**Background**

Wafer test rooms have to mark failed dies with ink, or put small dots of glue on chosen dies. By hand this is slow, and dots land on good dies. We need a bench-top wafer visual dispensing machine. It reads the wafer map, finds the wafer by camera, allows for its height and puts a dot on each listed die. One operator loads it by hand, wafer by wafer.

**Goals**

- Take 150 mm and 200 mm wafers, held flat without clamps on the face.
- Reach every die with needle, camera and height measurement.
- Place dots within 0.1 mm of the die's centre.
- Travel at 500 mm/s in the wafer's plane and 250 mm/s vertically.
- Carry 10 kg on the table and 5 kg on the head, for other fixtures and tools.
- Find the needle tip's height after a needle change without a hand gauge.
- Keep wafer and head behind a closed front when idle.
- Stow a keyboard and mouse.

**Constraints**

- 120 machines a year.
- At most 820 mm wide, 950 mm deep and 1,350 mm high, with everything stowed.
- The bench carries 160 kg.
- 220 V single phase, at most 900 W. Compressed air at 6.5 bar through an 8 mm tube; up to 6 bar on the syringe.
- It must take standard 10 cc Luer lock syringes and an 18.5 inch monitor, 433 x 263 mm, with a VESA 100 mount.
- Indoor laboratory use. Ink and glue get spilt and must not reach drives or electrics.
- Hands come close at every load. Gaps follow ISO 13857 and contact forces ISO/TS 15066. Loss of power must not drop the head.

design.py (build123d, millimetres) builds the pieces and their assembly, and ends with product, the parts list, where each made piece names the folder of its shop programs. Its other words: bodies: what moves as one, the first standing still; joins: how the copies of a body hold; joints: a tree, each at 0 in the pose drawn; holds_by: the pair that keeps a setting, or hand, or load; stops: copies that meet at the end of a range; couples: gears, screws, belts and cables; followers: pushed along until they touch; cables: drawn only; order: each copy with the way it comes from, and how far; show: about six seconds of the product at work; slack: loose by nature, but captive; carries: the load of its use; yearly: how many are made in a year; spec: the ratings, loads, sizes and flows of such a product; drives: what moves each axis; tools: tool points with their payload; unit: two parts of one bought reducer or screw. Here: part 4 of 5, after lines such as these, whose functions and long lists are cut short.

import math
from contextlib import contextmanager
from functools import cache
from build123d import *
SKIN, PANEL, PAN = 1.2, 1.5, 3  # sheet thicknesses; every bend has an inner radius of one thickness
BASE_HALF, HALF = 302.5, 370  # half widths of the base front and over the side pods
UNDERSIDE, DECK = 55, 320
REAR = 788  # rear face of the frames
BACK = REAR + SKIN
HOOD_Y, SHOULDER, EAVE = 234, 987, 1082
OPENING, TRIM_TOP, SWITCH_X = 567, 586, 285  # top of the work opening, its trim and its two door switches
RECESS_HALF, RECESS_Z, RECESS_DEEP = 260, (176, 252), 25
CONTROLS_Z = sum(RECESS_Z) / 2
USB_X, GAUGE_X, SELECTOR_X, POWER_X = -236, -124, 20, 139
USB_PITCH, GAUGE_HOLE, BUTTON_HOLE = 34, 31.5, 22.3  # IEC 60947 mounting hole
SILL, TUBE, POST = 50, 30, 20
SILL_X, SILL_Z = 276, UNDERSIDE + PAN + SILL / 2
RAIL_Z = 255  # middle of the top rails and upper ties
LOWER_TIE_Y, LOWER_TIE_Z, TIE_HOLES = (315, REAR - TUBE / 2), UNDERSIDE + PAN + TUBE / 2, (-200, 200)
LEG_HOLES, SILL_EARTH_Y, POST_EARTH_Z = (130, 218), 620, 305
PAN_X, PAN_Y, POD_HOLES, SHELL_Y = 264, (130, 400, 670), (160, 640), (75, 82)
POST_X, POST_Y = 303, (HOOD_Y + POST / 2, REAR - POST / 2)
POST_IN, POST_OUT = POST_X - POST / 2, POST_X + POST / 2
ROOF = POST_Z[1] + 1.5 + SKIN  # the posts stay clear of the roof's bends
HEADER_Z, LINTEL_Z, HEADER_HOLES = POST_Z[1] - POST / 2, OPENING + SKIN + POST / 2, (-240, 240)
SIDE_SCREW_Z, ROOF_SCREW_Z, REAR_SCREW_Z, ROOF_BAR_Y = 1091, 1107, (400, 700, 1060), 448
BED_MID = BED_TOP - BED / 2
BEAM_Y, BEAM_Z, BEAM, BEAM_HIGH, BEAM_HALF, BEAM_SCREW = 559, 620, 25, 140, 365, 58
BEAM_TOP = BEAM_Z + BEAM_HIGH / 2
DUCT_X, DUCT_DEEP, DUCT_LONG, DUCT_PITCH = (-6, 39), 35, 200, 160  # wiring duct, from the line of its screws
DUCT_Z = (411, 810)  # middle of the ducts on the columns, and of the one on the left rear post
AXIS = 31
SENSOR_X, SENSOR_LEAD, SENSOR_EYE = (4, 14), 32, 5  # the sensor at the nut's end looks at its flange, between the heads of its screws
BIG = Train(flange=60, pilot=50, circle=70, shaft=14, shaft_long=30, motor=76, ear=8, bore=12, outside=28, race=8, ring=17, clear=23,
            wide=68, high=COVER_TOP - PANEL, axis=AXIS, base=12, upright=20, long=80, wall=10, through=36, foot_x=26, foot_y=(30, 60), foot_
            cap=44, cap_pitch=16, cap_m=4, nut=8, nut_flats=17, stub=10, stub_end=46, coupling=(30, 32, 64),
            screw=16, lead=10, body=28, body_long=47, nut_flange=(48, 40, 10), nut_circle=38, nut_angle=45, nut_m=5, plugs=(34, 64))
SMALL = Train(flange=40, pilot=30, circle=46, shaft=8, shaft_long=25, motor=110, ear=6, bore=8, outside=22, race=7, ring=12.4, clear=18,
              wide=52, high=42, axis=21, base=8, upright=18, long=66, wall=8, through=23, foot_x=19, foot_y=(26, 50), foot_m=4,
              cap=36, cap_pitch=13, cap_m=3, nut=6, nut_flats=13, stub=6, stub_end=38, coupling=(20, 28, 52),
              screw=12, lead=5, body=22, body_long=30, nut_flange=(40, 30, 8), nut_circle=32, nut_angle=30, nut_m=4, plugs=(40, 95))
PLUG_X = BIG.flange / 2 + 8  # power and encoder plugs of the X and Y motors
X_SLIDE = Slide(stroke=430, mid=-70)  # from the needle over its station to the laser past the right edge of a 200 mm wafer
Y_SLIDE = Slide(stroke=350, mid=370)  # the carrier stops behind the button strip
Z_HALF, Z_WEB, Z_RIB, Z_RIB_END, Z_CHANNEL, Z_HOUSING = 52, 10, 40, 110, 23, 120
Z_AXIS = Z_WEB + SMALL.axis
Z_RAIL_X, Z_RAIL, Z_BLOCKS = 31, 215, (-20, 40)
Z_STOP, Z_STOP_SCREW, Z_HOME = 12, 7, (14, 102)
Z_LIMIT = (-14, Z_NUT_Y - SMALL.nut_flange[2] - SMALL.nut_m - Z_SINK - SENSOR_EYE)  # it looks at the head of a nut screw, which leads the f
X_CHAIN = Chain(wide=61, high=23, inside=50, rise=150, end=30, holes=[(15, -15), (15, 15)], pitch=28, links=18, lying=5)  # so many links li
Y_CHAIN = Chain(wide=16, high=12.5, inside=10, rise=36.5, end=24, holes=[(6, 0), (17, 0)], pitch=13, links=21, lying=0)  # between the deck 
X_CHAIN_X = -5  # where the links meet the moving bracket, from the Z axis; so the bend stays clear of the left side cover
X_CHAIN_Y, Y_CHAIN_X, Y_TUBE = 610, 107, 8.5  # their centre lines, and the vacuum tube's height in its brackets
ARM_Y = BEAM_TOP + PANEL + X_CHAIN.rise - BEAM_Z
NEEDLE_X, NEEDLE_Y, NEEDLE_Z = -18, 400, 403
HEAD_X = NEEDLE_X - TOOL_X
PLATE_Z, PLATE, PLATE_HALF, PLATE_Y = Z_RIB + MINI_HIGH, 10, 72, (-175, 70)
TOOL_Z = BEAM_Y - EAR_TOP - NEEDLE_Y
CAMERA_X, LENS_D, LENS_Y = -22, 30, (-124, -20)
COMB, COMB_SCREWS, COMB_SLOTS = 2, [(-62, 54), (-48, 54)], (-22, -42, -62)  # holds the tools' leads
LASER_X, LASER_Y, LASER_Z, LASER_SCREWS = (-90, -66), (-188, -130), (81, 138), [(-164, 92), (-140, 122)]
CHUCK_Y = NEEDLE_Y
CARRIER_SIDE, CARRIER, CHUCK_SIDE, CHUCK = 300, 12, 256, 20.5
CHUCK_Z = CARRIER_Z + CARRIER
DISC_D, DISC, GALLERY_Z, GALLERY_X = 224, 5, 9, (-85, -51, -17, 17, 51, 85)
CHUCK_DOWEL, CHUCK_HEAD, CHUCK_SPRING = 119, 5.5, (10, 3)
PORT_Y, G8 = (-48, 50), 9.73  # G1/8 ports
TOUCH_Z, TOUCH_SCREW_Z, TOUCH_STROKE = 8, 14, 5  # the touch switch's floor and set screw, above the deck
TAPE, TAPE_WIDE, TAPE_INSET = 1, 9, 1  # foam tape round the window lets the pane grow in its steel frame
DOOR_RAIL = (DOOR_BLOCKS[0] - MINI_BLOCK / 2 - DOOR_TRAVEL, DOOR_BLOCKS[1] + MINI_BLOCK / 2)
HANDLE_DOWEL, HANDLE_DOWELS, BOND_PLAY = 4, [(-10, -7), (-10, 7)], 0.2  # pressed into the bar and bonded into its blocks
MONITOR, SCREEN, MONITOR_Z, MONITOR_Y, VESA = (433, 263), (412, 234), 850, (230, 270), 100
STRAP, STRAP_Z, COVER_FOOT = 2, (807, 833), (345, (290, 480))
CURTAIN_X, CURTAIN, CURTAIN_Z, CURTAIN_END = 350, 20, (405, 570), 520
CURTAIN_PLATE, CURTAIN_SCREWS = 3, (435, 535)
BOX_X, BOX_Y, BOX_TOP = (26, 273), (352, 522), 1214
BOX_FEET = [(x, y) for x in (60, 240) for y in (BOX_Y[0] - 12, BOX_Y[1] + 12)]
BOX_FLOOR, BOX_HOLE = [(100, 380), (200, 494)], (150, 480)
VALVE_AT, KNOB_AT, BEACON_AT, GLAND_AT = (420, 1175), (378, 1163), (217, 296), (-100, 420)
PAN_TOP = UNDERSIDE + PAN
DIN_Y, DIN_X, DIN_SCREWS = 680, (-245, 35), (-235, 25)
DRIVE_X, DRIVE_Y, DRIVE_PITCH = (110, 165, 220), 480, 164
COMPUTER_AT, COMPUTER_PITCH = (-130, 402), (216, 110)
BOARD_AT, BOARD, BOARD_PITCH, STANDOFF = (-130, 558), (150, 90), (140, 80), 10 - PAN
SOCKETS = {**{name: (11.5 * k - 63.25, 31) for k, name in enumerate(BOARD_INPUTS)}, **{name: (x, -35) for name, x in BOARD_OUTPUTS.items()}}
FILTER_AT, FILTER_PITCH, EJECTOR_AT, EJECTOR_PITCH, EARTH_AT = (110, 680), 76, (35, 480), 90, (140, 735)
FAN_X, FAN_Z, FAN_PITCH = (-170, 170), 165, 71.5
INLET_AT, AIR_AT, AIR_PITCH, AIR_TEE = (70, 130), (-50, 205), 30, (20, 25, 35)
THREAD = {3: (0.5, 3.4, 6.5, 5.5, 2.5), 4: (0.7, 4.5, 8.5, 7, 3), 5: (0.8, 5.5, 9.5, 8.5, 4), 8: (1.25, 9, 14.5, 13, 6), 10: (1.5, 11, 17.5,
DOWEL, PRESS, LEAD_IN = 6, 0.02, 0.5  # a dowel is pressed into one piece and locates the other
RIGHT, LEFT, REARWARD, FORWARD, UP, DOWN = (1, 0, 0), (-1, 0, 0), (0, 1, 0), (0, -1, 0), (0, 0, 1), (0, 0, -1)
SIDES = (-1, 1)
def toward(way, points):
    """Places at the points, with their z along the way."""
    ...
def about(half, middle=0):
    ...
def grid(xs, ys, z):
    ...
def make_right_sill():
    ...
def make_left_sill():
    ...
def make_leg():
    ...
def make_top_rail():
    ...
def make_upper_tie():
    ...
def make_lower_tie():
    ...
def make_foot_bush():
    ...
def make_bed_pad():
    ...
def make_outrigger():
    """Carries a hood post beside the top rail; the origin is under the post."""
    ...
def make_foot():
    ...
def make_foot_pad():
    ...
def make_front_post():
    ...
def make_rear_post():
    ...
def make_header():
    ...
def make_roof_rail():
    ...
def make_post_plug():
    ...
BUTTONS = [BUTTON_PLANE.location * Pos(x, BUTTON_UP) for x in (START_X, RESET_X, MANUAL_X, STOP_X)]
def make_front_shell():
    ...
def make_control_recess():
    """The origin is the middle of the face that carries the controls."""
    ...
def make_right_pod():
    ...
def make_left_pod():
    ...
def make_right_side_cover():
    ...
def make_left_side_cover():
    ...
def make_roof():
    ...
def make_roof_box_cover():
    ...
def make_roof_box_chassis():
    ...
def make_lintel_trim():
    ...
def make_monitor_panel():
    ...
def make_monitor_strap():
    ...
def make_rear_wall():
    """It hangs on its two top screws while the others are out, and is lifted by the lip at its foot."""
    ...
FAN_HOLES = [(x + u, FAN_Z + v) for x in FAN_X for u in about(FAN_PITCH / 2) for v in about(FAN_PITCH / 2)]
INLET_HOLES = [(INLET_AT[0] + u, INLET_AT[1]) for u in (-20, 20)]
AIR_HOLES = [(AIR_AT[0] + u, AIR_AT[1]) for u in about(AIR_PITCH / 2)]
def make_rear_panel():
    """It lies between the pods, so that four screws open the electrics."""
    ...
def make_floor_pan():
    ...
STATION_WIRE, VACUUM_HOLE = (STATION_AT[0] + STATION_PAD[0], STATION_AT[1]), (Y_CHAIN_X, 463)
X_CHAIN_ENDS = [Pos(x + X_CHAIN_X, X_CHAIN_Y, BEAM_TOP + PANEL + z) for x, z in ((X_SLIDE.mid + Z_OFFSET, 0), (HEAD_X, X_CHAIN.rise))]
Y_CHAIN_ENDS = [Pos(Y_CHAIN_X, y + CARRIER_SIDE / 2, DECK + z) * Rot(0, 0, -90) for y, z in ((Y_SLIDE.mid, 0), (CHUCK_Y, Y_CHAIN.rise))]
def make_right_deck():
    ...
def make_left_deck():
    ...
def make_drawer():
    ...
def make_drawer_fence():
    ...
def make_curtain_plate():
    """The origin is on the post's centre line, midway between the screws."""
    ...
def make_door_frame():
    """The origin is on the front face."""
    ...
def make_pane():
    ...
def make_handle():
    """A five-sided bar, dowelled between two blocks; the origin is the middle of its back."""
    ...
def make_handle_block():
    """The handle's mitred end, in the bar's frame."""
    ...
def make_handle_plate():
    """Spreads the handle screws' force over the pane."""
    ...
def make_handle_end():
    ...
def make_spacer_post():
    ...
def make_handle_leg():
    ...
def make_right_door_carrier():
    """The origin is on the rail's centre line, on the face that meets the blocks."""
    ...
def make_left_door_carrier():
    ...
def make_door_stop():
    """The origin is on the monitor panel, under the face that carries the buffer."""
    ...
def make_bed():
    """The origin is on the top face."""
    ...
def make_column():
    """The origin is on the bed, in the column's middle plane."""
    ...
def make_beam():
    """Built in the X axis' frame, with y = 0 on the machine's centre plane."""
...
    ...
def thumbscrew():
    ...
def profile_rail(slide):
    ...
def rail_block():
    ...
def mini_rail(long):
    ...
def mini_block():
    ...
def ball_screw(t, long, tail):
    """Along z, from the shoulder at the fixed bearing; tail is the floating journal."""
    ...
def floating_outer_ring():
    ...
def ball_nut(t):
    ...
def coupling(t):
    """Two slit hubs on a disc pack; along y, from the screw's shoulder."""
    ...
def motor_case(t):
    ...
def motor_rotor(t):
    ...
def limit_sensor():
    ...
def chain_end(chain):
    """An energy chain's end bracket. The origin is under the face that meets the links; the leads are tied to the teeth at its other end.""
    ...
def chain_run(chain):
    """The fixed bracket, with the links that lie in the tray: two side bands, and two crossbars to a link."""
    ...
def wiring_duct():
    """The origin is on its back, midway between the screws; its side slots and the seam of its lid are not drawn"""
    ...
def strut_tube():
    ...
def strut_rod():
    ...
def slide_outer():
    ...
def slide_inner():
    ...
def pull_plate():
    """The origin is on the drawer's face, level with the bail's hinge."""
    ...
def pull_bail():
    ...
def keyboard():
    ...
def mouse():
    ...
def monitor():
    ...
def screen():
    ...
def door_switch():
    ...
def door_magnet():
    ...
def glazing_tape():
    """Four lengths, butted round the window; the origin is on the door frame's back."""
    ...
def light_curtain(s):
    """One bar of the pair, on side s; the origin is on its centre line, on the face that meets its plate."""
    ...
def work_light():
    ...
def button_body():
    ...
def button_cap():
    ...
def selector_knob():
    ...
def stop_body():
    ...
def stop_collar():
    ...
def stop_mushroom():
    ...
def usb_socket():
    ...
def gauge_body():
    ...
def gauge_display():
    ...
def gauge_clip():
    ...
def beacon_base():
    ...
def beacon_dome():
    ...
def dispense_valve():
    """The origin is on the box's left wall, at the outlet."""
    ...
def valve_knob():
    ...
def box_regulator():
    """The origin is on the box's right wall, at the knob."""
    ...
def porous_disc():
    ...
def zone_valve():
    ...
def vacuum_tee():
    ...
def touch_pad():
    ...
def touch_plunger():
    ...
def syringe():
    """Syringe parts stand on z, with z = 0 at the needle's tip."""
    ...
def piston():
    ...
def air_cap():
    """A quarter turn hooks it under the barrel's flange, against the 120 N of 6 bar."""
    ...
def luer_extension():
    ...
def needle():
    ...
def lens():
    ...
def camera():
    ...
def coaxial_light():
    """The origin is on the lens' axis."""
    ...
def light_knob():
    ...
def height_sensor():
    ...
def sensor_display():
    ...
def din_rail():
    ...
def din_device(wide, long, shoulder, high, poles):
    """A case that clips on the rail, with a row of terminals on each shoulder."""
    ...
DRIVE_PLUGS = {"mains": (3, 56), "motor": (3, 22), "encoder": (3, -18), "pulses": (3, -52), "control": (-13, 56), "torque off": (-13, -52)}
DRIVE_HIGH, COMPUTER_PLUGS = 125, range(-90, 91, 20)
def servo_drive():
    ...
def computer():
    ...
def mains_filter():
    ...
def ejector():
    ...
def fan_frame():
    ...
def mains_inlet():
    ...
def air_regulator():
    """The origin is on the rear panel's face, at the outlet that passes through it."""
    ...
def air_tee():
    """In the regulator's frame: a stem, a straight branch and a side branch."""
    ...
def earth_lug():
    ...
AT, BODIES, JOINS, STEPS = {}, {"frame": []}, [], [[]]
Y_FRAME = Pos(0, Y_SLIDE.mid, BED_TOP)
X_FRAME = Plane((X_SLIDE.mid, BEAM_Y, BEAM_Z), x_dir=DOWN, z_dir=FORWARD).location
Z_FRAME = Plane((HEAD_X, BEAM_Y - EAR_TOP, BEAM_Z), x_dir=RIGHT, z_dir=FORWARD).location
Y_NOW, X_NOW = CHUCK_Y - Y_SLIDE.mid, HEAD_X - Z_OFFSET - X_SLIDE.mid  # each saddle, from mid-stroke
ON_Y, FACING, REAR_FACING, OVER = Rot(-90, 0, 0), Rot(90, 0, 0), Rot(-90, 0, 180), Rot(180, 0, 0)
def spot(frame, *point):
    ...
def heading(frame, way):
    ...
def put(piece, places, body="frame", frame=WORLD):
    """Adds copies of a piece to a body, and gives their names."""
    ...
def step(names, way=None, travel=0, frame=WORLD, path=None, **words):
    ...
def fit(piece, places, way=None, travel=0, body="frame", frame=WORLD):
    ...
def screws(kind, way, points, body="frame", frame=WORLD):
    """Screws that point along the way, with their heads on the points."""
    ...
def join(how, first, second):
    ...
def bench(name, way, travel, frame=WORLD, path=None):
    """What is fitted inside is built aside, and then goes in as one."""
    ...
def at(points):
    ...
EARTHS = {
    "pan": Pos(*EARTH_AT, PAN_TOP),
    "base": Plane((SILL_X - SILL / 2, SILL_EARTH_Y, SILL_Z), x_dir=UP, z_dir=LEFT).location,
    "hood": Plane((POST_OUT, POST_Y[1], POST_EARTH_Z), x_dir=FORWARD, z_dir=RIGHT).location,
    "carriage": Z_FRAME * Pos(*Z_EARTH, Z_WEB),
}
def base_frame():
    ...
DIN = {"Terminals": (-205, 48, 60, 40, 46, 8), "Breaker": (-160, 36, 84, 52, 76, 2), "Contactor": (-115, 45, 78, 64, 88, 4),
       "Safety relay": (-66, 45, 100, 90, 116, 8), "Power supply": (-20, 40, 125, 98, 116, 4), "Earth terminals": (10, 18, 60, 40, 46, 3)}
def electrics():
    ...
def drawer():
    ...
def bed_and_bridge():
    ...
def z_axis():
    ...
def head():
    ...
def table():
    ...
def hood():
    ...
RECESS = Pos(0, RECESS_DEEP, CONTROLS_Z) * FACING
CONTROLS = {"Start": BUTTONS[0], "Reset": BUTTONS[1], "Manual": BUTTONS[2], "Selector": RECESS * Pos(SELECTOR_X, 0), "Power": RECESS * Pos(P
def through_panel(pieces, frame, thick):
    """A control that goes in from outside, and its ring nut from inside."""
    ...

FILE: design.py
def skins():
    with bench("front", FORWARD, 130):
        shell = fit("Front shell", [Pos()])
        join("weld", fit("Control recess", [Pos(0, RECESS_DEEP, CONTROLS_Z)], REARWARD, 80), shell)  # TIG
        for name, frame in CONTROLS.items():
            through_panel([f"{name} switch", f"{name} cap"], frame, PANEL)
        through_panel(["Stop switch", "Stop collar", "Stop mushroom"], BUTTONS[3], PANEL)
        fit("USB socket", [Pos(USB_X, 0)], DOWN, 30, frame=RECESS)
        screws("Button screw M3x8", DOWN, grid([USB_X], about(USB_PITCH / 2), 0), frame=RECESS)
        gauge = step(put("Pressure switch", [Pos(GAUGE_X, 0)], frame=RECESS) + put("Pressure display", [Pos(GAUGE_X, 0)], frame=RECESS), UP, 70, RECESS)
        join("clamp", fit("Panel clip", [Pos(GAUGE_X, 0)], DOWN, 45, frame=RECESS), gauge[:1])
    for s in SIDES:
        screws("Button screw M4x12", (-s, 0, 0), [(s * BASE_HALF, SHELL_Y[0], SILL_Z)])
        screws("Cap screw M4x8", (-s, 0, 0), [(s * BASE_HALF, SHELL_Y[1], BED_MID)])
    for s, side in ((-1, "Left"), (1, "Right")):
        feet = lambda z: grid([s * COVER_FOOT[0]], COVER_FOOT[1], z)
        with bench(f"{side} side", (s, 0, 0), 110):  # pod and cover come off as one, and lay open the computer (left) or the drives (right)
            pod = fit(f"{side} pod", [Pos()])
            join("press", fit("Clinch nut", [p * OVER for p in at(feet(DECK - SKIN))], DOWN, 10), pod)
            fit(f"{side} side cover", [Pos()], UP, 20)
            screws("Button screw M4x8", DOWN, feet(DECK + SKIN))
        fit("Button screw M4x12", toward((s, 0, 0), grid([s * (SILL_X + SILL / 2 + SKIN)], POD_HOLES, SILL_Z)), (s, 0, 0), 90)
        screws("Button screw M4x12", FORWARD, [(s * SILL_X, BACK, z) for z in LEG_HOLES])
        screws("Button screw M4x12", (-s, 0, 0), grid([s * (POST_OUT + SKIN)], POST_Y, SIDE_SCREW_Z))
    with bench("roof", UP, 50):
        roof = fit("Roof", [Pos()])
        join("press", fit("Clinch nut", [Pos(*p, ROOF - SKIN) * OVER for p in BOX_FEET + BOX_FLOOR], DOWN, 10), roof)
        through_panel(["Beacon", "Beacon dome"], Pos(*BEACON_AT, ROOF), SKIN)
        fit("Tube gland", [Pos(*GLAND_AT, ROOF)], UP, 15)
        fit("Gland nut", [Pos(*GLAND_AT, ROOF - SKIN - 6)], DOWN, 15)
        fit("Roof box chassis", [Pos()], UP, 20)
        screws("Button screw M4x8", DOWN, [(*p, ROOF + SKIN) for p in BOX_FLOOR])
        join("snap", fit("Roof grommet", [Pos(*BOX_HOLE, ROOF + SKIN)], UP, 15), roof)
        valve = Pos(BOX_X[0] + SKIN, *VALVE_AT)
        step(put("Dispense valve", [valve]) + put("Valve knob", [valve * Pos(0, -28, -12) * Rot(0, -90, 0)]), RIGHT, 30)
        screws("Button screw M3x8", RIGHT, [(BOX_X[0], VALVE_AT[0] + y, VALVE_AT[1] - 22) for y in (-14, 14)])
        fit("Dispense regulator", [Pos(BOX_X[1] - SKIN, *KNOB_AT)], LEFT, 35)
        screws("Button screw M3x8", LEFT, [(BOX_X[1], KNOB_AT[0], KNOB_AT[1] + z) for z in (-15, 15)])
        fit("Roof box cover", [Pos()], UP, 110)
        screws("Button screw M4x8", DOWN, [(*p, ROOF + SKIN) for p in BOX_FEET])
    for s in SIDES:
        screws("Button screw M4x12", (-s, 0, 0), grid([s * (POST_OUT + SKIN)], POST_Y, ROOF_SCREW_Z))


AIR_FRAME = Pos(AIR_AT[0], BACK, AIR_AT[1]) * REAR_FACING


def service_covers():
    """They go on last, and come off alone: the panel for the rail's devices and air, the wall for axes, head and monitor."""
    with bench("rear panel", REARWARD, 80):
        fit("Rear panel", [Pos(0, REAR, 0)])
        fit("Fan", [Pos(x, REAR, FAN_Z) * FACING for x in FAN_X], FORWARD, 20)
        screws("Button screw M4x35", FORWARD, [(x, BACK, z) for x, z in FAN_HOLES])
        fit("Locknut M4", [Pos(x, REAR - 25, z) * FACING for x, z in FAN_HOLES], FORWARD, 15)
        fit("Mains inlet", [Pos(INLET_AT[0], BACK, INLET_AT[1]) * REAR_FACING], REARWARD, 45)
        screws("Button screw M3x12", FORWARD, [(x, BACK + 5, z) for x, z in INLET_HOLES])
        fit("Locknut M3", [Pos(x, REAR, z) * FACING for x, z in INLET_HOLES], FORWARD, 40)
        regulator = fit("Air regulator", [AIR_FRAME], REARWARD, 30)
        screws("Button screw M4x8", REARWARD, [(x, REAR, z) for x, z in AIR_HOLES])
        join("press", fit("Air tee", [AIR_FRAME], FORWARD, 20), regulator)  # a push-in collet grips its stem
    screws("Button screw M4x12", FORWARD, [(x, BACK, z) for x in TIE_HOLES for z in (LOWER_TIE_Z, RAIL_Z)])
    fit("Rear wall", [Pos(0, BACK, 0)], REARWARD, 30)
    screws("Button screw M4x12", FORWARD, [(x, BACK + SKIN, z) for x in about(POST_X) for z in REAR_SCREW_Z])


for stage in (base_frame, electrics, drawer, bed_and_bridge, table, z_axis, head, hood, skins, service_covers):
    stage()


# ======== Cables and tubes
GREY, SIGNAL, POWER, ENCODER, EARTH, CLEAR_TUBE, AIR_TUBE = "#8c8c90 plastic", "black plastic", "#e07818 plastic", "#5c4c94 plastic", "#a8c820 plastic", "#e8ecf0 plastic", "#3878d0 plastic"
CABLES, WAY_Y = [], (735, 749)  # two rows of cables climb in the duct behind each column
DUCT_OUT = DUCT_Z[0] + DUCT_LONG / 2 + 26  # where leads turn out of those ducts and pass under the beam; the ties that bundle the others are not drawn


def run(d, corners, body="frame"):
    """Points along straight legs on one body, with each corner rounded."""
    points = [Vector(*p) for p in corners]
    legs = [b - a for a, b in zip(points, points[1:])]
    marks = [(points[0], legs[0])]
    for k, (a, b) in enumerate(zip(legs, legs[1:])):
        room = min(a.length / (2 if k else 1.1), b.length / (2 if k < len(legs) - 2 else 1.1))
        reach = min(room - 0.5, 6 * d * max(math.tan(math.radians(a.get_angle(b) / 2)), 0.5))
        marks += [(points[k + 1] - a.normalized() * reach, a), (points[k + 1] + b.normalized() * reach, b)]
    return [[body, [round(v, 1) for v in p], [round(v, 3) for v in way.normalized()]] for p, way in marks + [(points[-1], legs[-1])]]


def cable(d, finish, corners, coil=(), **moving):
    """A run on the frame, and then one on each moving body; between two bodies the cable hangs free."""
    fixed = run(d, corners) if corners else []
    CABLES.append({"d": d, "finish": finish, "through": [*fixed, *coil, *[point for body, more in moving.items() if more for point in run(d, more, body)]]})


def recoil(x, y, z, r=22, turns=3, pitch=14):
    """A hanging spring of tube, which pays out as the head moves away; it starts from a tube that points down at x, y, z."""
    ways = [FORWARD, RIGHT, REARWARD, LEFT]
    rim = [(0, 0), (r, -r), (2 * r, 0), (r, r)]
    points = [["frame", [x + rim[k % 4][0], y - r + rim[k % 4][1], round(z - r - pitch * k / 4, 1)], list(ways[k % 4])] for k in range(4 * turns + 1)]
    return points + [["frame", [x, y - 2 * r, round(z - 2 * r - pitch * turns, 1)], list(DOWN)]]


def lug_end(name, beyond=0):
    return spot(EARTHS[name], 16 + beyond, 0, 3)


def level(a, b, z):
    """From above or below a to above or below b, square to the walls where there is room."""
    square = min(abs(a[0] - b[0]), abs(a[1] - b[1])) > 55
    return [(a[0], a[1], z), *[(a[0], b[1], z)] * square, (b[0], b[1], z)]


def over(a, b, z):
    return [a, *level(a, b, z), b]


def climb(a, x, row, z):
    """From a terminal into a side pod, at the foot of a column."""
    return [a, *level(a, (x, WAY_Y[row]), z)]


def terminal(name, row, pole):
    x, wide, long, shoulder, _, poles = DIN[name]
    return (x + (pole - (poles - 1) / 2) * wide / poles, DIN_Y + row * (long / 2 - 4), PAN_TOP + shoulder)


def socket(name):
    return (BOARD_AT[0] + SOCKETS[name][0], BOARD_AT[1] + SOCKETS[name][1], PAN_TOP + STANDOFF + 1.6)


def drive_plug(axis, name):
    x, y = DRIVE_PLUGS[name]
    return (DRIVE_X["yzx".index(axis)] + x, DRIVE_Y + y, PAN_TOP + DRIVE_HIGH)


def computer_plug(k):
    """The plug, and the corner where its cable turns up."""
    x, y = COMPUTER_AT[0] + COMPUTER_PLUGS[k], COMPUTER_AT[1] + 86
    return (x, y, PAN_TOP + 34), (x, y + 26, PAN_TOP + 34)


def from_computer(k, route, *rest):
    plug, corner = computer_plug(k)
    return [plug, *route(corner, *rest)]


def ejector_port(k):
    return (EJECTOR_AT[0], EJECTOR_AT[1] + (-28, -9, 9, 28)[k], PAN_TOP + 55)


def supply_cables():
    inlet, (x, y) = (INLET_AT[0], BACK - 32), FILTER_AT
    slack = 600  # both leads loop forward, so the rear panel can be laid down behind the machine
    cable(6, GREY, [(*inlet, 140), (inlet[0], slack, 140), (x + 10, slack, 140), (x + 10, y + 20, 140), (x + 10, y + 20, PAN_TOP + 32)])
    cable(3, EARTH, [(*inlet, 115), (inlet[0], slack - 15, 115), (lug_end("pan", 24)[0], slack - 15, 115), (*lug_end("pan", 24)[:2], 115), lug_end("pan", 24), lug_end("pan")])
    cable(3, EARTH, over(terminal("Earth terminals", -1, 2), lug_end("base"), 140))
    cable(3, EARTH, over(terminal("Earth terminals", 1, 2), lug_end("hood", 12), 190) + [lug_end("hood")])
    cable(6, GREY, over((x, y - 20, PAN_TOP + 32), terminal("Breaker", -1, 1), 184))
    cable(5, GREY, over(terminal("Breaker", 1, 1), terminal("Contactor", 1, 2), 155))
    cable(5, GREY, over(terminal("Breaker", 1, 0), terminal("Power supply", 1, 1), 186))
    for k, axis in enumerate("yzx"):
        cable(6, GREY, over(terminal("Contactor", -1, k), drive_plug(axis, "mains"), 210 + 7 * k))
        cable(4, GREY, over(terminal("Terminals", -1, 4 + k), drive_plug(axis, "control"), 197 + 4 * k))
        cable(4, SIGNAL, over(terminal("Safety relay", -1, 4 + k), drive_plug(axis, "torque off"), 226 + 4 * k))
        cable(6, SIGNAL, from_computer(9 - k, over, drive_plug(axis, "pulses"), 210 + 7 * k))
    cable(5, GREY, over(terminal("Power supply", -1, 1), terminal("Terminals", -1, 7), 192))
    cable(5, GREY, from_computer(0, over, terminal("Terminals", -1, 0), 140))
    cable(4, GREY, over(terminal("Terminals", -1, 3), socket("supply"), 130))
    cable(3, GREY, over(terminal("Terminals", 1, 7), terminal("Safety relay", 1, 3), 180))
    for pole, x in enumerate(FAN_X):
        cable(3, SIGNAL, over((x, REAR - 15, FAN_Z + 40), terminal("Terminals", 1, 4 + pole), 234))
    cable(6, SIGNAL, from_computer(2, over, socket("card"), 135))


def control_cables():
    def from_strip(k, end, z):
        tail, bend = (spot(BUTTONS[k], 0, 0, depth) for depth in (-36, -58))
        return [tail, bend, (bend[0], bend[1], z), (bend[0], end[1], z), (end[0], end[1], z), end]

    def from_recess(x, depth, end, z=0):
        start = spot(RECESS, x, z, -depth)
        return [start, *level(start, end, start[2])[1:], end]

    cable(4, SIGNAL, from_strip(0, socket("start"), 228))
    cable(4, SIGNAL, from_strip(1, terminal("Safety relay", -1, 2), 233))
    cable(4, SIGNAL, from_strip(2, socket("manual"), 233))
    cable(4, SIGNAL, from_strip(2, terminal("Safety relay", -1, 7), 223))
    cable(4, SIGNAL, from_strip(3, terminal("Safety relay", -1, 3), 228))
    cable(4, SIGNAL, from_recess(SELECTOR_X, 36, socket("selector"), -4))
    cable(4, SIGNAL, from_recess(SELECTOR_X, 36, terminal("Safety relay", -1, 1), 4))
    cable(3, SIGNAL, from_recess(GAUGE_X, 36, socket("air"), 8))
    cable(3, SIGNAL, over(socket("vacuum"), ejector_port(0), 156))
    for k, x, depth in ((6, POWER_X, 36), (1, USB_X, 26)):
        plug, corner = computer_plug(k)
        start = spot(RECESS, x, 0, -depth)
        cable(4, SIGNAL, [start, (x, 300, start[2]), (corner[0], 350, start[2] - 16), (corner[0], corner[1], start[2] - 16), corner, plug])
    cable(3, GREY, over(terminal("Safety relay", 1, 2), terminal("Contactor", 1, 3), 168))
    cable(3, GREY, over(terminal("Contactor", -1, 3), terminal("Safety relay", 1, 0), 190))  # mirror contact
    cable(3, SIGNAL, over(terminal("Safety relay", -1, 0), socket("safe"), 170))
    cable(3, SIGNAL, over(socket("ejector"), ejector_port(2), 150))
    cable(4, SIGNAL, over(socket("touch"), (*STATION_WIRE, DECK + TOUCH_Z), 250))


def sensor_lead(frame, slide, s):
    """From behind the bed or beam, through its hole, to a limit sensor."""
    return [spot(frame, SENSOR_X[s > 0], slide.sensors[s > 0] - s * inward, 2.5) for inward in (SENSOR_LEAD + 2, 22)]


def axis_cables():
    for s, name in zip(SIDES, ("y front", "y rear")):
        lead = sensor_lead(Y_FRAME, Y_SLIDE, s)
        cable(3, SIGNAL, over(socket(name), lead[0], 262 + 3 * s) + lead[1:])
    for s, name in zip(SIDES, ("x low", "x high")):
        lead, x = sensor_lead(X_FRAME, X_SLIDE, s), s * 326
        cable(3, SIGNAL, climb(socket(name), x, 0, 234) + [(x, WAY_Y[0], lead[0][2]), (lead[0][0], WAY_Y[0], lead[0][2])] + lead)
    for k, (d, finish, name) in enumerate(((6, POWER, "motor"), (5, ENCODER, "encoder"))):
        cable(d, finish, over(drive_plug("y", name), spot(Y_FRAME, PLUG_X, Y_SLIDE.plugs[k], AXIS - 7), 245 + 10 * k))
        x, z, plug = 342 + 9 * k, DUCT_OUT, spot(X_FRAME, PLUG_X + 8, X_SLIDE.plugs[k], AXIS)
        cable(d, finish, climb(drive_plug("x", name), x, 0, 210 + 10 * k) + [(x, WAY_Y[0], z), *[(x, plug[1] + 30, z)] * (1 - k), (plug[0], plug[1], z), plug])


def in_chain(chain, now, end, across, lift, start=0):
    """Points along a chain, from its fixed end to the top of its bend, with the moving end now from the fixed one."""
    bend, r = (now - chain.straight) / 2, chain.radius
    place = lambda x, z, way: ["frame", spot(end, x, across, lift + z), heading(end, way)]
    return [place(-start, 0, LEFT), place(bend, 0, LEFT), place(bend - r, r, UP), place(bend, 2 * r, RIGHT)]


def chain_links():
    """The links that roll with the axis are drawn as their two side bands"""
    for chain, now, (fixed, moving), body in ((X_CHAIN, X_NOW, X_CHAIN_ENDS, "carriage"), (Y_CHAIN, -Y_NOW, Y_CHAIN_ENDS, "table")):
        thick, lift = (chain.wide - chain.inside) / 2, chain.high / 2
        for across in about((chain.wide - thick) / 2):
            cable(thick, "black plastic", [], [*in_chain(chain, now, fixed, across, lift, chain.lying * chain.pitch), [body, spot(moving, 0, across, lift), heading(moving, RIGHT)]])


def head_cables():
    """Nine leads lie side by side in the X chain, motor and brake at one wall and the signals at the other."""
    lift = X_CHAIN.high / 2
    low, high = BEAM_TOP + PANEL + lift, BEAM_Z + ARM_Y + lift
    on_z = lambda *point: spot(Z_FRAME, *point)

    def lead(d, finish, offset, start, carriage, head=None):
        x, y = 336.5 + 0.85 * offset, X_CHAIN_Y + offset
        rise = start(x, 1, 213 - offset) + [(x, WAY_Y[1], low), (x, y, low), (spot(X_CHAIN_ENDS[0], X_CHAIN.end, 0, 0)[0], y, low)]
        cable(d, finish, rise, in_chain(X_CHAIN, X_NOW, X_CHAIN_ENDS[0], offset, lift), carriage=[(HEAD_X + X_CHAIN_X, y, high), (carriage[0][0], y, high), *carriage], head=head)

    wire = lambda at_: lambda *way: climb(at_, *way)
    to_plug = lambda x, y, z=0: [on_z(u, Z_HOUSING + SMALL.long + y, Z_AXIS + z) for u in (x - HEAD_X, SMALL.flange / 2 + 16)]  # one sweep into the plug
    to_loop = lambda x: [(x, NEEDLE_Y, high), (x, NEEDLE_Y, high + 40)]
    from_comb = lambda k: [on_z(COMB_SLOTS[k], PLATE_Y[1] + y, TOOL_Z) for y in (150, -20)]
    lead(6, POWER, -21, wire(drive_plug("z", "motor")), to_plug(4, 43, -2))
    lead(3, GREY, -15.5, wire(socket("brake")), to_plug(10, 35, 4))
    lead(3, EARTH, -11, wire(terminal("Earth terminals", 1, 0)), [lug_end("carriage", 30), lug_end("carriage")])
    lead(5, ENCODER, -4, wire(drive_plug("z", "encoder")), to_plug(16, 95))
    lead(3, SIGNAL, 1, wire(socket("z home")), [(24, 478, high), on_z(92, 114.5, 12), on_z(24, 114.5, 12), on_z(Z_HOME[0] + 1, Z_HOME[1] + 3, 12)])
    gutter = 2.2 - Z_CHANNEL  # along the left rib, under the nut block
    lead(3, SIGNAL, 5, wire(drive_plug("z", "pulses")), [on_z(98, 216, 60), on_z(-30, 216, 60), on_z(-30, 216, 12), on_z(-30, 120.5, 12), on_z(gutter, 112, 12), on_z(gutter, Z_LIMIT[1] + 42, 12), on_z(Z_LIMIT[0], Z_LIMIT[1] + 22, 12)])
    camera_plug, laser_plug = on_z(CAMERA_X, LENS_Y[1] + 60, TOOL_Z), on_z(sum(LASER_X) / 2, LASER_Y[1] + 8, LASER_Z[0] + 9)
    lead(5, SIGNAL, 10, lambda *way: from_computer(5, climb, *way), to_loop(38), [from_comb(0)[0], camera_plug])
    lead(4, GREY, 15.5, wire(socket("light")), to_loop(46), [*from_comb(1), on_z(-90, -20, 108), on_z(-90, -72, 108), on_z(-70, -104, 124), on_z(-34, -124, 126), on_z(CAMERA_X, -132, TOOL_Z + 22)])
    lead(4, GREY, 21, lambda *way: from_computer(4, climb, *way), to_loop(53), [*from_comb(2), on_z(sum(LASER_X) / 2, 0, TOOL_Z), laser_plug])


def hood_cables():
    def up_left(start, x, row, z, top):
        return climb(start, x, row, z) + [(x, WAY_Y[row], top)]

    def post_lane(x, row, top):
        """On from the column's duct, through the one on the rear post."""
        return [(x, WAY_Y[row], 620), (x + 16, WAY_Y[row] + 8, DUCT_Z[1] - DUCT_LONG / 2 - 20), (x + 16, WAY_Y[row] + 8, top)]

    def under_beam(start, x, z, y):
        return up_left(start, x, 0, z, DUCT_OUT) + [(x, y, DUCT_OUT)]

    plug_top, plug_y = MONITOR_Z + 117, MONITOR_Y[0] + 26
    for d, x, rise in ((6, -150, from_computer(3, climb, -319, 0, 226) + post_lane(-319, 0, 1000)), (4, -120, climb(terminal("Terminals", 1, 2), -332, 0, 218) + post_lane(-332, 0, 1008))):
        cable(d, SIGNAL, rise + [(x, *rise[-1][1:]), (x, plug_y, rise[-1][2]), (x, plug_y, plug_top)])
    to_switch = lambda x, y: [(x, y, LINTEL_Z + 14), (x, y - 26, OPENING - 4), (x, HOOD_Y + POST + 1, OPENING - 4)]
    cable(4, SIGNAL, under_beam(terminal("Safety relay", 1, 1), -343, 211, 320) + [(-343, 320, LINTEL_Z + 14)] + to_switch(-SWITCH_X - 3, 320))
    cable(4, SIGNAL, to_switch(3 - SWITCH_X, 300)[::-1] + to_switch(SWITCH_X, 300))
    lamp = (-228, HOOD_Y + POST + 10, LINTEL_Z + 2)
    cable(4, GREY, under_beam(terminal("Terminals", 1, 0), -348.5, 204, 300) + [(-348.5, 300, lamp[2]), (-300, *lamp[1:]), lamp])
    bar = lambda s: (s * CURTAIN_X, HOOD_Y + POST + CURTAIN_PLATE + CURTAIN, CURTAIN_Z[1] - 10)
    cable(5, SIGNAL, under_beam(terminal("Safety relay", 1, 4), -354, 198, 340) + [(-CURTAIN_X, 305, bar(-1)[2]), bar(-1)])
    cable(5, SIGNAL, climb(terminal("Safety relay", 1, 5), 334, 0, 200) + [(334, WAY_Y[0], DUCT_OUT - 8), (346, WAY_Y[0] - 35, DUCT_OUT - 8), (346, 340, DUCT_OUT - 8), (CURTAIN_X, 305, bar(1)[2]), bar(1)])
    under_roof = lambda x, z: [(-260, WAY_Y[1] + 8, z), (x, WAY_Y[1] + 8, z)]
    (x, y), solenoid = BOX_HOLE, (BOX_X[0] + SKIN + 85, VALVE_AT[0], VALVE_AT[1] - 5)
    cable(4, SIGNAL, climb(socket("valve"), -326, 1, 230) + post_lane(-326, 1, 950) + under_roof(x - 5, 1062) + [(x - 5, y, 1062), (x - 5, y, solenoid[2]), (x - 5, *solenoid[1:]), solenoid])
    cable(4, SIGNAL, climb(socket("beacon"), -333, 1, 223) + post_lane(-333, 1, 950) + under_roof(BEACON_AT[0], 1070) + [(*BEACON_AT, 1070), (*BEACON_AT, ROOF - 12)])
    branch, outlet = spot(AIR_FRAME, AIR_TEE[0], 0, -AIR_TEE[1]), spot(AIR_FRAME, 0, 0, -AIR_TEE[2])
    regulator = (BOX_X[1] - 28, KNOB_AT[0] + 19, KNOB_AT[1])
    rise = [branch, (-90, *branch[1:]), (-125, WAY_Y[1], branch[2]), (-342, WAY_Y[1], branch[2]), *post_lane(-342, 1, 950)]
    cable(6, AIR_TUBE, rise + under_roof(x + 4, 1078) + [(x + 4, y, 1078), (x + 4, y, regulator[2]), (regulator[0], y, regulator[2]), regulator])
    cable(6, AIR_TUBE, [outlet, *level(outlet, ejector_port(3), outlet[2])[1:], ejector_port(3)])
    gauge, port = spot(RECESS, GAUGE_X, -8, -36), (regulator[0] - 14, regulator[1], regulator[2] - 11)  # the regulator's gauge port
    rise = [gauge, *level(gauge, (-350, WAY_Y[1]), gauge[2])[1:], *post_lane(-350, 1, 950)]
    cable(4, CLEAR_TUBE, rise + under_roof(x, 1086) + [(x, y - 6, 1086), (x, y - 6, port[2]), (port[0], y - 6, port[2]), port])

def process_tubes():
    left, (y, z) = BOX_X[0] + SKIN, KNOB_AT
    cable(6, AIR_TUBE, [(BOX_X[1] - SKIN - 55, y, z), (170, y, z), (120, y + 14, z), (left + 45, y + 14, z)])
    cap = (NEEDLE_X, NEEDLE_Y, NEEDLE_Z + 172)
    cable(6, CLEAR_TUBE, [(left - 10, *VALVE_AT), (*GLAND_AT, VALVE_AT[1] + 3), (*GLAND_AT, ROOF - 40)], recoil(*GLAND_AT, ROOF - 40), head=[(*cap[:2], BEAM_Z + 80), cap])
    port = lambda k, x, y, z: (CHUCK_SIDE / 2 + x, CHUCK_Y + PORT_Y[k] + y, CHUCK_Z + GALLERY_Z + z)
    cable(6, CLEAR_TUBE, over(ejector_port(1), (*VACUUM_HOLE, DECK - 16), 262))
    chain = in_chain(Y_CHAIN, -Y_NOW, Y_CHAIN_ENDS[0], 0, Y_CHAIN.high / 2)
    moving_end = [spot(Y_CHAIN_ENDS[1], x, 0, Y_CHAIN.high - Y_TUBE) for x in (0, Y_CHAIN.end + 20)]
    round_edge = [(CARRIER_SIDE / 2 + 22, moving_end[1][1], z) for z in (moving_end[1][2], port(1, 0, 0, 1)[2])]
    cable(6, CLEAR_TUBE, [(Y_CHAIN_X, VACUUM_HOLE[1] + y, DECK + Y_TUBE) for y in (16, 50)], chain[1:], table=[*moving_end, *round_edge, port(1, 26, 38, 1), port(1, 26, 20, 1)])
    cable(6, "#d8c890 plastic", [], table=[port(0, 58, 12, 11), port(0, 58, 34, 11), port(1, 80, -38, 8), port(1, 80, -6, 1), port(1, 57, -6, 1)])


for harness in (supply_cables, control_cables, axis_cables, head_cables, hood_cables, process_tubes, chain_links):
    harness()

if __name__ == "__main__":
    assembly = Compound(children=[
        AT["Left sill"][0] * make_left_sill(),  # Left sill-1
        AT["Right sill"][0] * make_right_sill(),  # Right sill-1
        *[place * make_lower_tie() for place in AT["Lower tie"]],  # Lower tie
        *[place * make_leg() for place in AT["Leg"]],  # Leg
        *[place * make_foot_bush() for place in AT["Foot bush"]],  # Foot bush
        *[place * make_top_rail() for place in AT["Top rail"]],  # Top rail
        *[place * make_upper_tie() for place in AT["Upper tie"]],  # Upper tie
        *[place * make_bed_pad() for place in AT["Bed pad"]],  # Bed pad
        *[place * make_outrigger() for place in AT["Outrigger"]],  # Outrigger
        *[place * rivet_nut(4) for place in AT["Rivet nut M4"]],  # Rivet nut M4
        AT["Floor pan"][0] * make_floor_pan(),  # Floor pan-1
        *[place * clinch_nut() for place in AT["Clinch nut"]],  # Clinch nut
        *[place * ring(3, 4.2, PAN + STANDOFF) for place in AT["Board standoff"]],  # Board standoff
        AT["Earth stud"][0] * pin(4, 0, 12),  # Earth stud-1
        *[place * button_screw(4, 12) for place in AT["Button screw M4x12"]],  # Button screw M4x12
        *[place * make_foot() for place in AT["Foot"]],  # Foot
        *[place * make_foot_pad() for place in AT["Foot pad"]],  # Foot pad
        *[place * pin(12, -60, 0) for place in AT["Foot stem"]],  # Foot stem
        *[place * nut(12, 18, 6) for place in AT["Foot locknut"]],  # Foot locknut
        AT["DIN rail"][0] * din_rail(),  # DIN rail-1
        *[place * button_screw(4, 8) for place in AT["Button screw M4x8"]],  # Button screw M4x8
        AT["Terminals"][0] * din_device(*DIN["Terminals"][1:]),  # Terminals-1
        AT["Breaker"][0] * din_device(*DIN["Breaker"][1:]),  # Breaker-1
        AT["Contactor"][0] * din_device(*DIN["Contactor"][1:]),  # Contactor-1
        AT["Safety relay"][0] * din_device(*DIN["Safety relay"][1:]),  # Safety relay-1
        AT["Power supply"][0] * din_device(*DIN["Power supply"][1:]),  # Power supply-1
        AT["Earth terminals"][0] * din_device(*DIN["Earth terminals"][1:]),  # Earth terminals-1
        *[place * servo_drive() for place in AT["Servo drive"]],  # Servo drive
        AT["Computer"][0] * computer(),  # Computer-1
        AT["Mains filter"][0] * mains_filter(),  # Mains filter-1
        AT["Ejector"][0] * ejector(),  # Ejector-1
        *[place * ring(4.3, 8, 0.5) for place in AT["Toothed washer"]],  # Toothed washer
        *[place * earth_lug() for place in AT["Earth lug"]],  # Earth lug
        *[place * nylon_nut(4, 7) for place in AT["Locknut M4"]],  # Locknut M4
        AT["Interface board"][0] * make_interface_board(),  # Interface board-1
        *[place * button_screw(3, 6) for place in AT["Button screw M3x6"]],  # Button screw M3x6
        *[place * slide_outer() for place in AT["Drawer slide"]],  # Drawer slide
        *[place * slide_inner() for place in AT["Drawer runner"]],  # Drawer runner
        AT["Drawer"][0] * make_drawer(),  # Drawer-1
        AT["Drawer fence"][0] * make_drawer_fence(),  # Drawer fence-1
        AT["Pull plate"][0] * pull_plate(),  # Pull plate-1
        AT["Pull bail"][0] * pull_bail(),  # Pull bail-1
        *[place * button_screw(3, 5) for place in AT["Button screw M3x5"]],  # Button screw M3x5
        AT["Keyboard"][0] * keyboard(),  # Keyboard-1
        AT["Mouse"][0] * mouse(),  # Mouse-1
        AT["Bed"][0] * make_bed(),  # Bed-1
        *[place * cap_screw(10, 30) for place in AT["Cap screw M10x30"]],  # Cap screw M10x30
        *[place * profile_rail(Y_SLIDE) for place in AT["Profile rail"]],  # Profile rail
        *[place * profile_rail(X_SLIDE) for place in AT["X profile rail"]],  # X profile rail
        *[place * cap_screw(4, 16) for place in AT["Cap screw M4x16"]],  # Cap screw M4x16
        *[place * rail_block() for place in AT["Rail block"]],  # Rail block
        *[place * limit_sensor() for place in AT["Limit sensor"]],  # Limit sensor
        *[place * pin(DOWEL, 0, 16) for place in AT["Dowel"]],  # Dowel
        *[place * diamond_pin(8, 16) for place in AT["Diamond pin"]],  # Diamond pin
        AT["Ball screw"][0] * ball_screw(BIG, 2 * Y_SLIDE.end + 1, 11),  # Ball screw-1
        AT["X ball screw"][0] * ball_screw(BIG, 2 * X_SLIDE.end + 1, 11),  # X ball screw-1
        *[place * ball_nut(BIG) for place in AT["Ball nut"]],  # Ball nut
        *[place * make_saddle() for place in AT["Saddle"]],  # Saddle
        *[place * make_ear_strip() for place in AT["Ear strip"]],  # Ear strip
        *[place * cap_screw(5, 20) for place in AT["Cap screw M5x20"]],  # Cap screw M5x20
        *[place * make_drive_housing() for place in AT["Drive housing"]],  # Drive housing
        *[place * ring(BIG.ring + 0.2, BIG.outside, BIG.race) for place in AT["Thrust outer ring"]],  # Thrust outer ring
        *[place * ring(BIG.bore, BIG.ring, BIG.race) for place in AT["Thrust inner ring"]],  # Thrust inner ring
        *[place * make_bearing_cap() for place in AT["Bearing cap"]],  # Bearing cap
        *[place * make_bearing_spacer() for place in AT["Bearing spacer"]],  # Bearing spacer
        *[place * nut(BIG.bore, BIG.nut_flats, BIG.nut) for place in AT["Shaft locknut"]],  # Shaft locknut
        *[place * coupling(BIG) for place in AT["Coupling"]],  # Coupling
        *[place * motor_case(BIG) for place in AT["Servo motor"]],  # Servo motor
        *[place * motor_rotor(BIG) for place in AT["Motor rotor"]],  # Motor rotor
        *[place * cap_screw(3, 8) for place in AT["Cap screw M3x8"]],  # Cap screw M3x8
        *[place * buffer() for place in AT["Buffer"]],  # Buffer
        *[place * floating_outer_ring() for place in AT["Floating outer ring"]],  # Floating outer ring
        *[place * ring(10, 15.1, 8) for place in AT["Floating inner ring"]],  # Floating inner ring
        *[place * circlip() for place in AT["Circlip"]],  # Circlip
        *[place * make_end_block() for place in AT["End block"]],  # End block
        *[place * cap_screw(4, 20) for place in AT["Cap screw M4x20"]],  # Cap screw M4x20
        AT["Red end"][0] * make_red_end(),  # Red end-1
        AT["Y cover"][0] * make_y_cover(),  # Y cover-1
        *[place * make_spacer_post() for place in AT["Spacer post"]],  # Spacer post
        AT["Left deck"][0] * make_left_deck(),  # Left deck-1
        *[place * cap_screw(4, 8) for place in AT["Cap screw M4x8"]],  # Cap screw M4x8
        AT["Right deck"][0] * make_right_deck(),  # Right deck-1
        *[place * set_screw(5, 20) for place in AT["Set screw M5x20"]],  # Set screw M5x20
        AT["Deck elbow"][0] * deck_elbow(),  # Deck elbow-1
        AT["Y chain"][0] * chain_end(Y_CHAIN),  # Y chain-1
        AT["Y chain end"][0] * chain_end(Y_CHAIN),  # Y chain end-1
        AT["Needle station"][0] * make_needle_station(),  # Needle station-1
        *[place * cap_screw(5, 40) for place in AT["Cap screw M5x40"]],  # Cap screw M5x40
        AT["Touch pad"][0] * touch_pad(),  # Touch pad-1
        AT["Touch plunger"][0] * touch_plunger(),  # Touch plunger-1
        AT["Set screw M4x10"][0] * set_screw(4, 10),  # Set screw M4x10-1
        *[place * make_column() for place in AT["Column"]],  # Column
        *[place * cap_screw(8, 35) for place in AT["Cap screw M8x35"]],  # Cap screw M8x35
        AT["Beam"][0] * make_beam(),  # Beam-1
        *[place * cap_screw(8, 30) for place in AT["Cap screw M8x30"]],  # Cap screw M8x30
        AT["Cable tray"][0] * make_cable_tray(),  # Cable tray-1
        *[place * wiring_duct() for place in AT["Wiring duct"]],  # Wiring duct
        AT["X chain"][0] * chain_run(X_CHAIN),  # X chain-1
        AT["X chain end"][0] * chain_end(X_CHAIN),  # X chain end-1
        AT["X cover"][0] * make_x_cover(),  # X cover-1
        AT["Carrier"][0] * make_carrier(),  # Carrier-1
        *[place * cap_screw(5, 16) for place in AT["Cap screw M5x16"]],  # Cap screw M5x16
        AT["Chuck"][0] * make_chuck(),  # Chuck-1
        AT["Porous disc"][0] * porous_disc(),  # Porous disc-1
        *[place * set_screw(8, 8) for place in AT["Plug M8x8"]],  # Plug M8x8
        AT["Zone valve"][0] * zone_valve(),  # Zone valve-1
        AT["Vacuum tee"][0] * vacuum_tee(),  # Vacuum tee-1
        *[place * set_screw(5, 20) for place in AT["Levelling screw M5x20"]],  # Levelling screw M5x20
        *[place * ring(5.2, *CHUCK_SPRING) for place in AT["Disc spring stack"]],  # Disc spring stack
        *[place * cap_screw(5, 25) for place in AT["Cap screw M5x25"]],  # Cap screw M5x25
        AT["Z base"][0] * make_z_base(),  # Z base-1
        AT["Cable arm"][0] * make_cable_arm(),  # Cable arm-1
        *[place * button_screw(4, 10) for place in AT["Button screw M4x10"]],  # Button screw M4x10
        *[place * mini_rail(Z_RAIL) for place in AT["Z rail"]],  # Z rail
        *[place * mini_block() for place in AT["Mini block"]],  # Mini block
        AT["Z stop"][0] * make_z_stop(),  # Z stop-1
        *[place * cap_screw(4, 40) for place in AT["Cap screw M4x40"]],  # Cap screw M4x40
        AT["Z ball screw"][0] * ball_screw(SMALL, 164, 0),  # Z ball screw-1
        AT["Z ball nut"][0] * ball_nut(SMALL),  # Z ball nut-1
        AT["Z nut block"][0] * make_z_nut_block(),  # Z nut block-1
        AT["Z drive housing"][0] * make_z_drive_housing(),  # Z drive housing-1
        *[place * ring(SMALL.ring + 0.2, SMALL.outside, SMALL.race) for place in AT["Z thrust outer ring"]],  # Z thrust outer ring
        *[place * ring(SMALL.bore, SMALL.ring, SMALL.race) for place in AT["Z thrust inner ring"]],  # Z thrust inner ring
        AT["Z bearing cap"][0] * make_z_bearing_cap(),  # Z bearing cap-1
        *[place * button_screw(3, 10) for place in AT["Button screw M3x10"]],  # Button screw M3x10
        AT["Z bearing spacer"][0] * make_z_bearing_spacer(),  # Z bearing spacer-1
        AT["Z shaft locknut"][0] * nut(SMALL.bore, SMALL.nut_flats, SMALL.nut),  # Z shaft locknut-1
        AT["Z coupling"][0] * coupling(SMALL),  # Z coupling-1
        AT["Z servo motor"][0] * motor_case(SMALL),  # Z servo motor-1
        AT["Z motor rotor"][0] * motor_rotor(SMALL),  # Z motor rotor-1
        *[place * cap_screw(4, 12) for place in AT["Cap screw M4x12"]],  # Cap screw M4x12
        AT["Tool plate"][0] * make_tool_plate(),  # Tool plate-1
        AT["Long dowel"][0] * pin(DOWEL, 0, 24),  # Long dowel-1
        AT["Long diamond pin"][0] * diamond_pin(9, 24),  # Long diamond pin-1
        AT["Lead comb"][0] * make_lead_comb(),  # Lead comb-1
        *[place * make_lens_clamp() for place in AT["Lens clamp"]],  # Lens clamp
        AT["Coaxial light"][0] * coaxial_light(),  # Coaxial light-1
        AT["Light knob"][0] * light_knob(),  # Light knob-1
        AT["Laser bracket"][0] * make_laser_bracket(),  # Laser bracket-1
        AT["Height sensor"][0] * height_sensor(),  # Height sensor-1
        AT["Sensor display"][0] * sensor_display(),  # Sensor display-1
        *[place * cap_screw(3, 30) for place in AT["Cap screw M3x30"]],  # Cap screw M3x30
        AT["Holder pad"][0] * make_holder_pad(),  # Holder pad-1
        AT["Syringe holder"][0] * make_syringe_holder(),  # Syringe holder-1
        *[place * cap_screw(3, 12) for place in AT["Cap screw M3x12"]],  # Cap screw M3x12
        AT["Lens"][0] * lens(),  # Lens-1
        AT["Camera"][0] * camera(),  # Camera-1
        *[place * cap_screw(4, 30) for place in AT["Cap screw M4x30"]],  # Cap screw M4x30
        AT["Syringe"][0] * syringe(),  # Syringe-1
        AT["Piston"][0] * piston(),  # Piston-1
        AT["Air cap"][0] * air_cap(),  # Air cap-1
        AT["Luer extension"][0] * luer_extension(),  # Luer extension-1
        AT["Needle"][0] * needle(),  # Needle-1
        *[place * thumbscrew() for place in AT["Thumbscrew"]],  # Thumbscrew
        *[place * make_front_post() for place in AT["Front post"]],  # Front post
        *[place * make_header() for place in AT["Header"]],  # Header
        *[place * make_roof_rail() for place in AT["Roof rail"]],  # Roof rail
        *[place * make_rear_post() for place in AT["Rear post"]],  # Rear post
        *[place * make_post_plug() for place in AT["Post plug"]],  # Post plug
        *[place * rivet_nut(3) for place in AT["Rivet nut M3"]],  # Rivet nut M3
        AT["Monitor panel"][0] * make_monitor_panel(),  # Monitor panel-1
        *[place * mini_rail(DOOR_RAIL[1] - DOOR_RAIL[0]) for place in AT["Door rail"]],  # Door rail
        *[place * make_door_stop() for place in AT["Door stop"]],  # Door stop
        AT["Left door carrier"][0] * make_left_door_carrier(),  # Left door carrier-1
        *[place * button_screw(3, 8) for place in AT["Button screw M3x8"]],  # Button screw M3x8
        *[place * strut_tube() for place in AT["Gas spring"]],  # Gas spring
        *[place * strut_rod() for place in AT["Gas spring rod"]],  # Gas spring rod
        AT["Right door carrier"][0] * make_right_door_carrier(),  # Right door carrier-1
        AT["Monitor"][0] * monitor(),  # Monitor-1
        AT["Screen"][0] * screen(),  # Screen-1
        AT["Monitor strap"][0] * make_monitor_strap(),  # Monitor strap-1
        AT["Lintel trim"][0] * make_lintel_trim(),  # Lintel trim-1
        *[place * door_switch() for place in AT["Door switch"]],  # Door switch
        *[place * cap_screw(3, 16) for place in AT["Cap screw M3x16"]],  # Cap screw M3x16
        AT["Work light"][0] * work_light(),  # Work light-1
        *[place * cap_screw(8, 20) for place in AT["Cap screw M8x20"]],  # Cap screw M8x20
        *[place * make_curtain_plate() for place in AT["Curtain plate"]],  # Curtain plate
        AT["Curtain emitter"][0] * light_curtain(-1),  # Curtain emitter-1
        AT["Curtain receiver"][0] * light_curtain(1),  # Curtain receiver-1
        AT["Door frame"][0] * make_door_frame(),  # Door frame-1
        AT["Glazing tape"][0] * glazing_tape(),  # Glazing tape-1
        *[place * ring(5.3, 15, TAPE) for place in AT["Pane washer"]],  # Pane washer
        AT["Pane"][0] * make_pane(),  # Pane-1
        *[place * door_magnet() for place in AT["Door magnet"]],  # Door magnet
        *[place * make_handle_leg() for place in AT["Handle leg"]],  # Handle leg
        AT["Handle"][0] * make_handle(),  # Handle-1
        *[place * pin(HANDLE_DOWEL, 0, 16) for place in AT["Handle dowel"]],  # Handle dowel
        *[place * make_handle_block() for place in AT["Handle block"]],  # Handle block
        AT["Handle plate"][0] * make_handle_plate(),  # Handle plate-1
        *[place * cap_screw(5, 45) for place in AT["Cap screw M5x45"]],  # Cap screw M5x45
        *[place * make_handle_end() for place in AT["Handle end"]],  # Handle end
        AT["Front shell"][0] * make_front_shell(),  # Front shell-1
        AT["Control recess"][0] * make_control_recess(),  # Control recess-1
        AT["Start switch"][0] * button_body(),  # Start switch-1
        AT["Start cap"][0] * button_cap(),  # Start cap-1
        *[place * nut(22, 25, 3) for place in AT["Ring nut"]],  # Ring nut
        AT["Reset switch"][0] * button_body(),  # Reset switch-1
        AT["Reset cap"][0] * button_cap(),  # Reset cap-1
        AT["Manual switch"][0] * button_body(),  # Manual switch-1
        AT["Manual cap"][0] * button_cap(),  # Manual cap-1
        AT["Selector switch"][0] * button_body(),  # Selector switch-1
        AT["Selector cap"][0] * selector_knob(),  # Selector cap-1
        AT["Power switch"][0] * button_body(),  # Power switch-1
        AT["Power cap"][0] * button_cap(),  # Power cap-1
        AT["Stop switch"][0] * stop_body(),  # Stop switch-1
        AT["Stop collar"][0] * stop_collar(),  # Stop collar-1
        AT["Stop mushroom"][0] * stop_mushroom(),  # Stop mushroom-1
        AT["USB socket"][0] * usb_socket(),  # USB socket-1
        AT["Pressure switch"][0] * gauge_body(),  # Pressure switch-1
        AT["Pressure display"][0] * gauge_display(),  # Pressure display-1
        AT["Panel clip"][0] * gauge_clip(),  # Panel clip-1
        AT["Left pod"][0] * make_left_pod(),  # Left pod-1
        AT["Left side cover"][0] * make_left_side_cover(),  # Left side cover-1
        AT["Right pod"][0] * make_right_pod(),  # Right pod-1
        AT["Right side cover"][0] * make_right_side_cover(),  # Right side cover-1
        AT["Roof"][0] * make_roof(),  # Roof-1
        AT["Beacon"][0] * beacon_base(),  # Beacon-1
        AT["Beacon dome"][0] * beacon_dome(),  # Beacon dome-1
        AT["Tube gland"][0] * cable_gland(),  # Tube gland-1
        *[place * nut(12, 18, 6) for place in AT["Gland nut"]],  # Gland nut
        AT["Roof box chassis"][0] * make_roof_box_chassis(),  # Roof box chassis-1
        AT["Roof grommet"][0] * grommet(BUTTON_HOLE, 18, 2 * SKIN),  # Roof grommet-1
        AT["Dispense valve"][0] * dispense_valve(),  # Dispense valve-1
        AT["Valve knob"][0] * valve_knob(),  # Valve knob-1
        AT["Dispense regulator"][0] * box_regulator(),  # Dispense regulator-1
        AT["Roof box cover"][0] * make_roof_box_cover(),  # Roof box cover-1
        AT["Rear panel"][0] * make_rear_panel(),  # Rear panel-1
        *[place * fan_frame() for place in AT["Fan"]],  # Fan
        *[place * button_screw(4, 35) for place in AT["Button screw M4x35"]],  # Button screw M4x35
        AT["Mains inlet"][0] * mains_inlet(),  # Mains inlet-1
        *[place * button_screw(3, 12) for place in AT["Button screw M3x12"]],  # Button screw M3x12
        *[place * nylon_nut(3, 5.5) for place in AT["Locknut M3"]],  # Locknut M3
        AT["Air regulator"][0] * air_regulator(),  # Air regulator-1
        AT["Air tee"][0] * air_tee(),  # Air tee-1
        AT["Rear wall"][0] * make_rear_wall(),  # Rear wall-1
    ])

BRUSHED, SATIN, POLISHED = "#68686c brushed stainless steel", "#c4c4c4 brushed stainless steel", "polished stainless steel"
SILVER, BLACK, WHITE = "aluminium", "#1c1c20 anodised aluminium", "#f0f0f2 anodised aluminium"


def made(name, material, finish, more=()):
    return {"folder": name.lower().replace(" ", "_"), "material": material, "finish": finish, **dict(more)}


def bought(name, finish=None, grams=None, threads=None):
    return {key: value for key, value in dict(bought=name, finish=finish, grams=grams, threads=threads).items() if value}


def female(d, points, way, deep, pitch=None, male=False):
    return [{"male": male, "d": d, "pitch": pitch or THREAD[d][0], "from": list(p), "to": [u + deep * v for u, v in zip(p, way)]} for p in points]


def male(d, point, way, long, pitch=None):
    return female(d, [point], way, long, pitch, True)


def thrust(torque, lead):
    """Newtons from a motor's N m through a ball screw that is 90 per cent efficient."""
    return round(2 * math.pi * 0.9 * torque * 1000 / lead)


TORQUE = {"x": 0.64, "y": 0.64, "z": 0.32}
DOTS = ((95, 20), (30, -70), (-50, 60))  # three dies to ink
SCREW_STANDARDS = {"Cap": "ISO4762", "Button": "ISO7380"}
SHORT_SCREW = 12  # up to this length a screw stretches too little to stay tight


def catalogue_screw(name):
    """Short ones are bought with a dry locking patch (DIN 267-28), which bears five removals and harms no plastic."""
    kind, _, size = name.split()
    short = int(size.partition("x")[2]) <= SHORT_SCREW
    return bought(f"{SCREW_STANDARDS[kind]} {size}" + " with thread lock patch" * short, "stainless steel")


product = {
    "name": "Wafer vision dispenser",
    "yearly": 120,
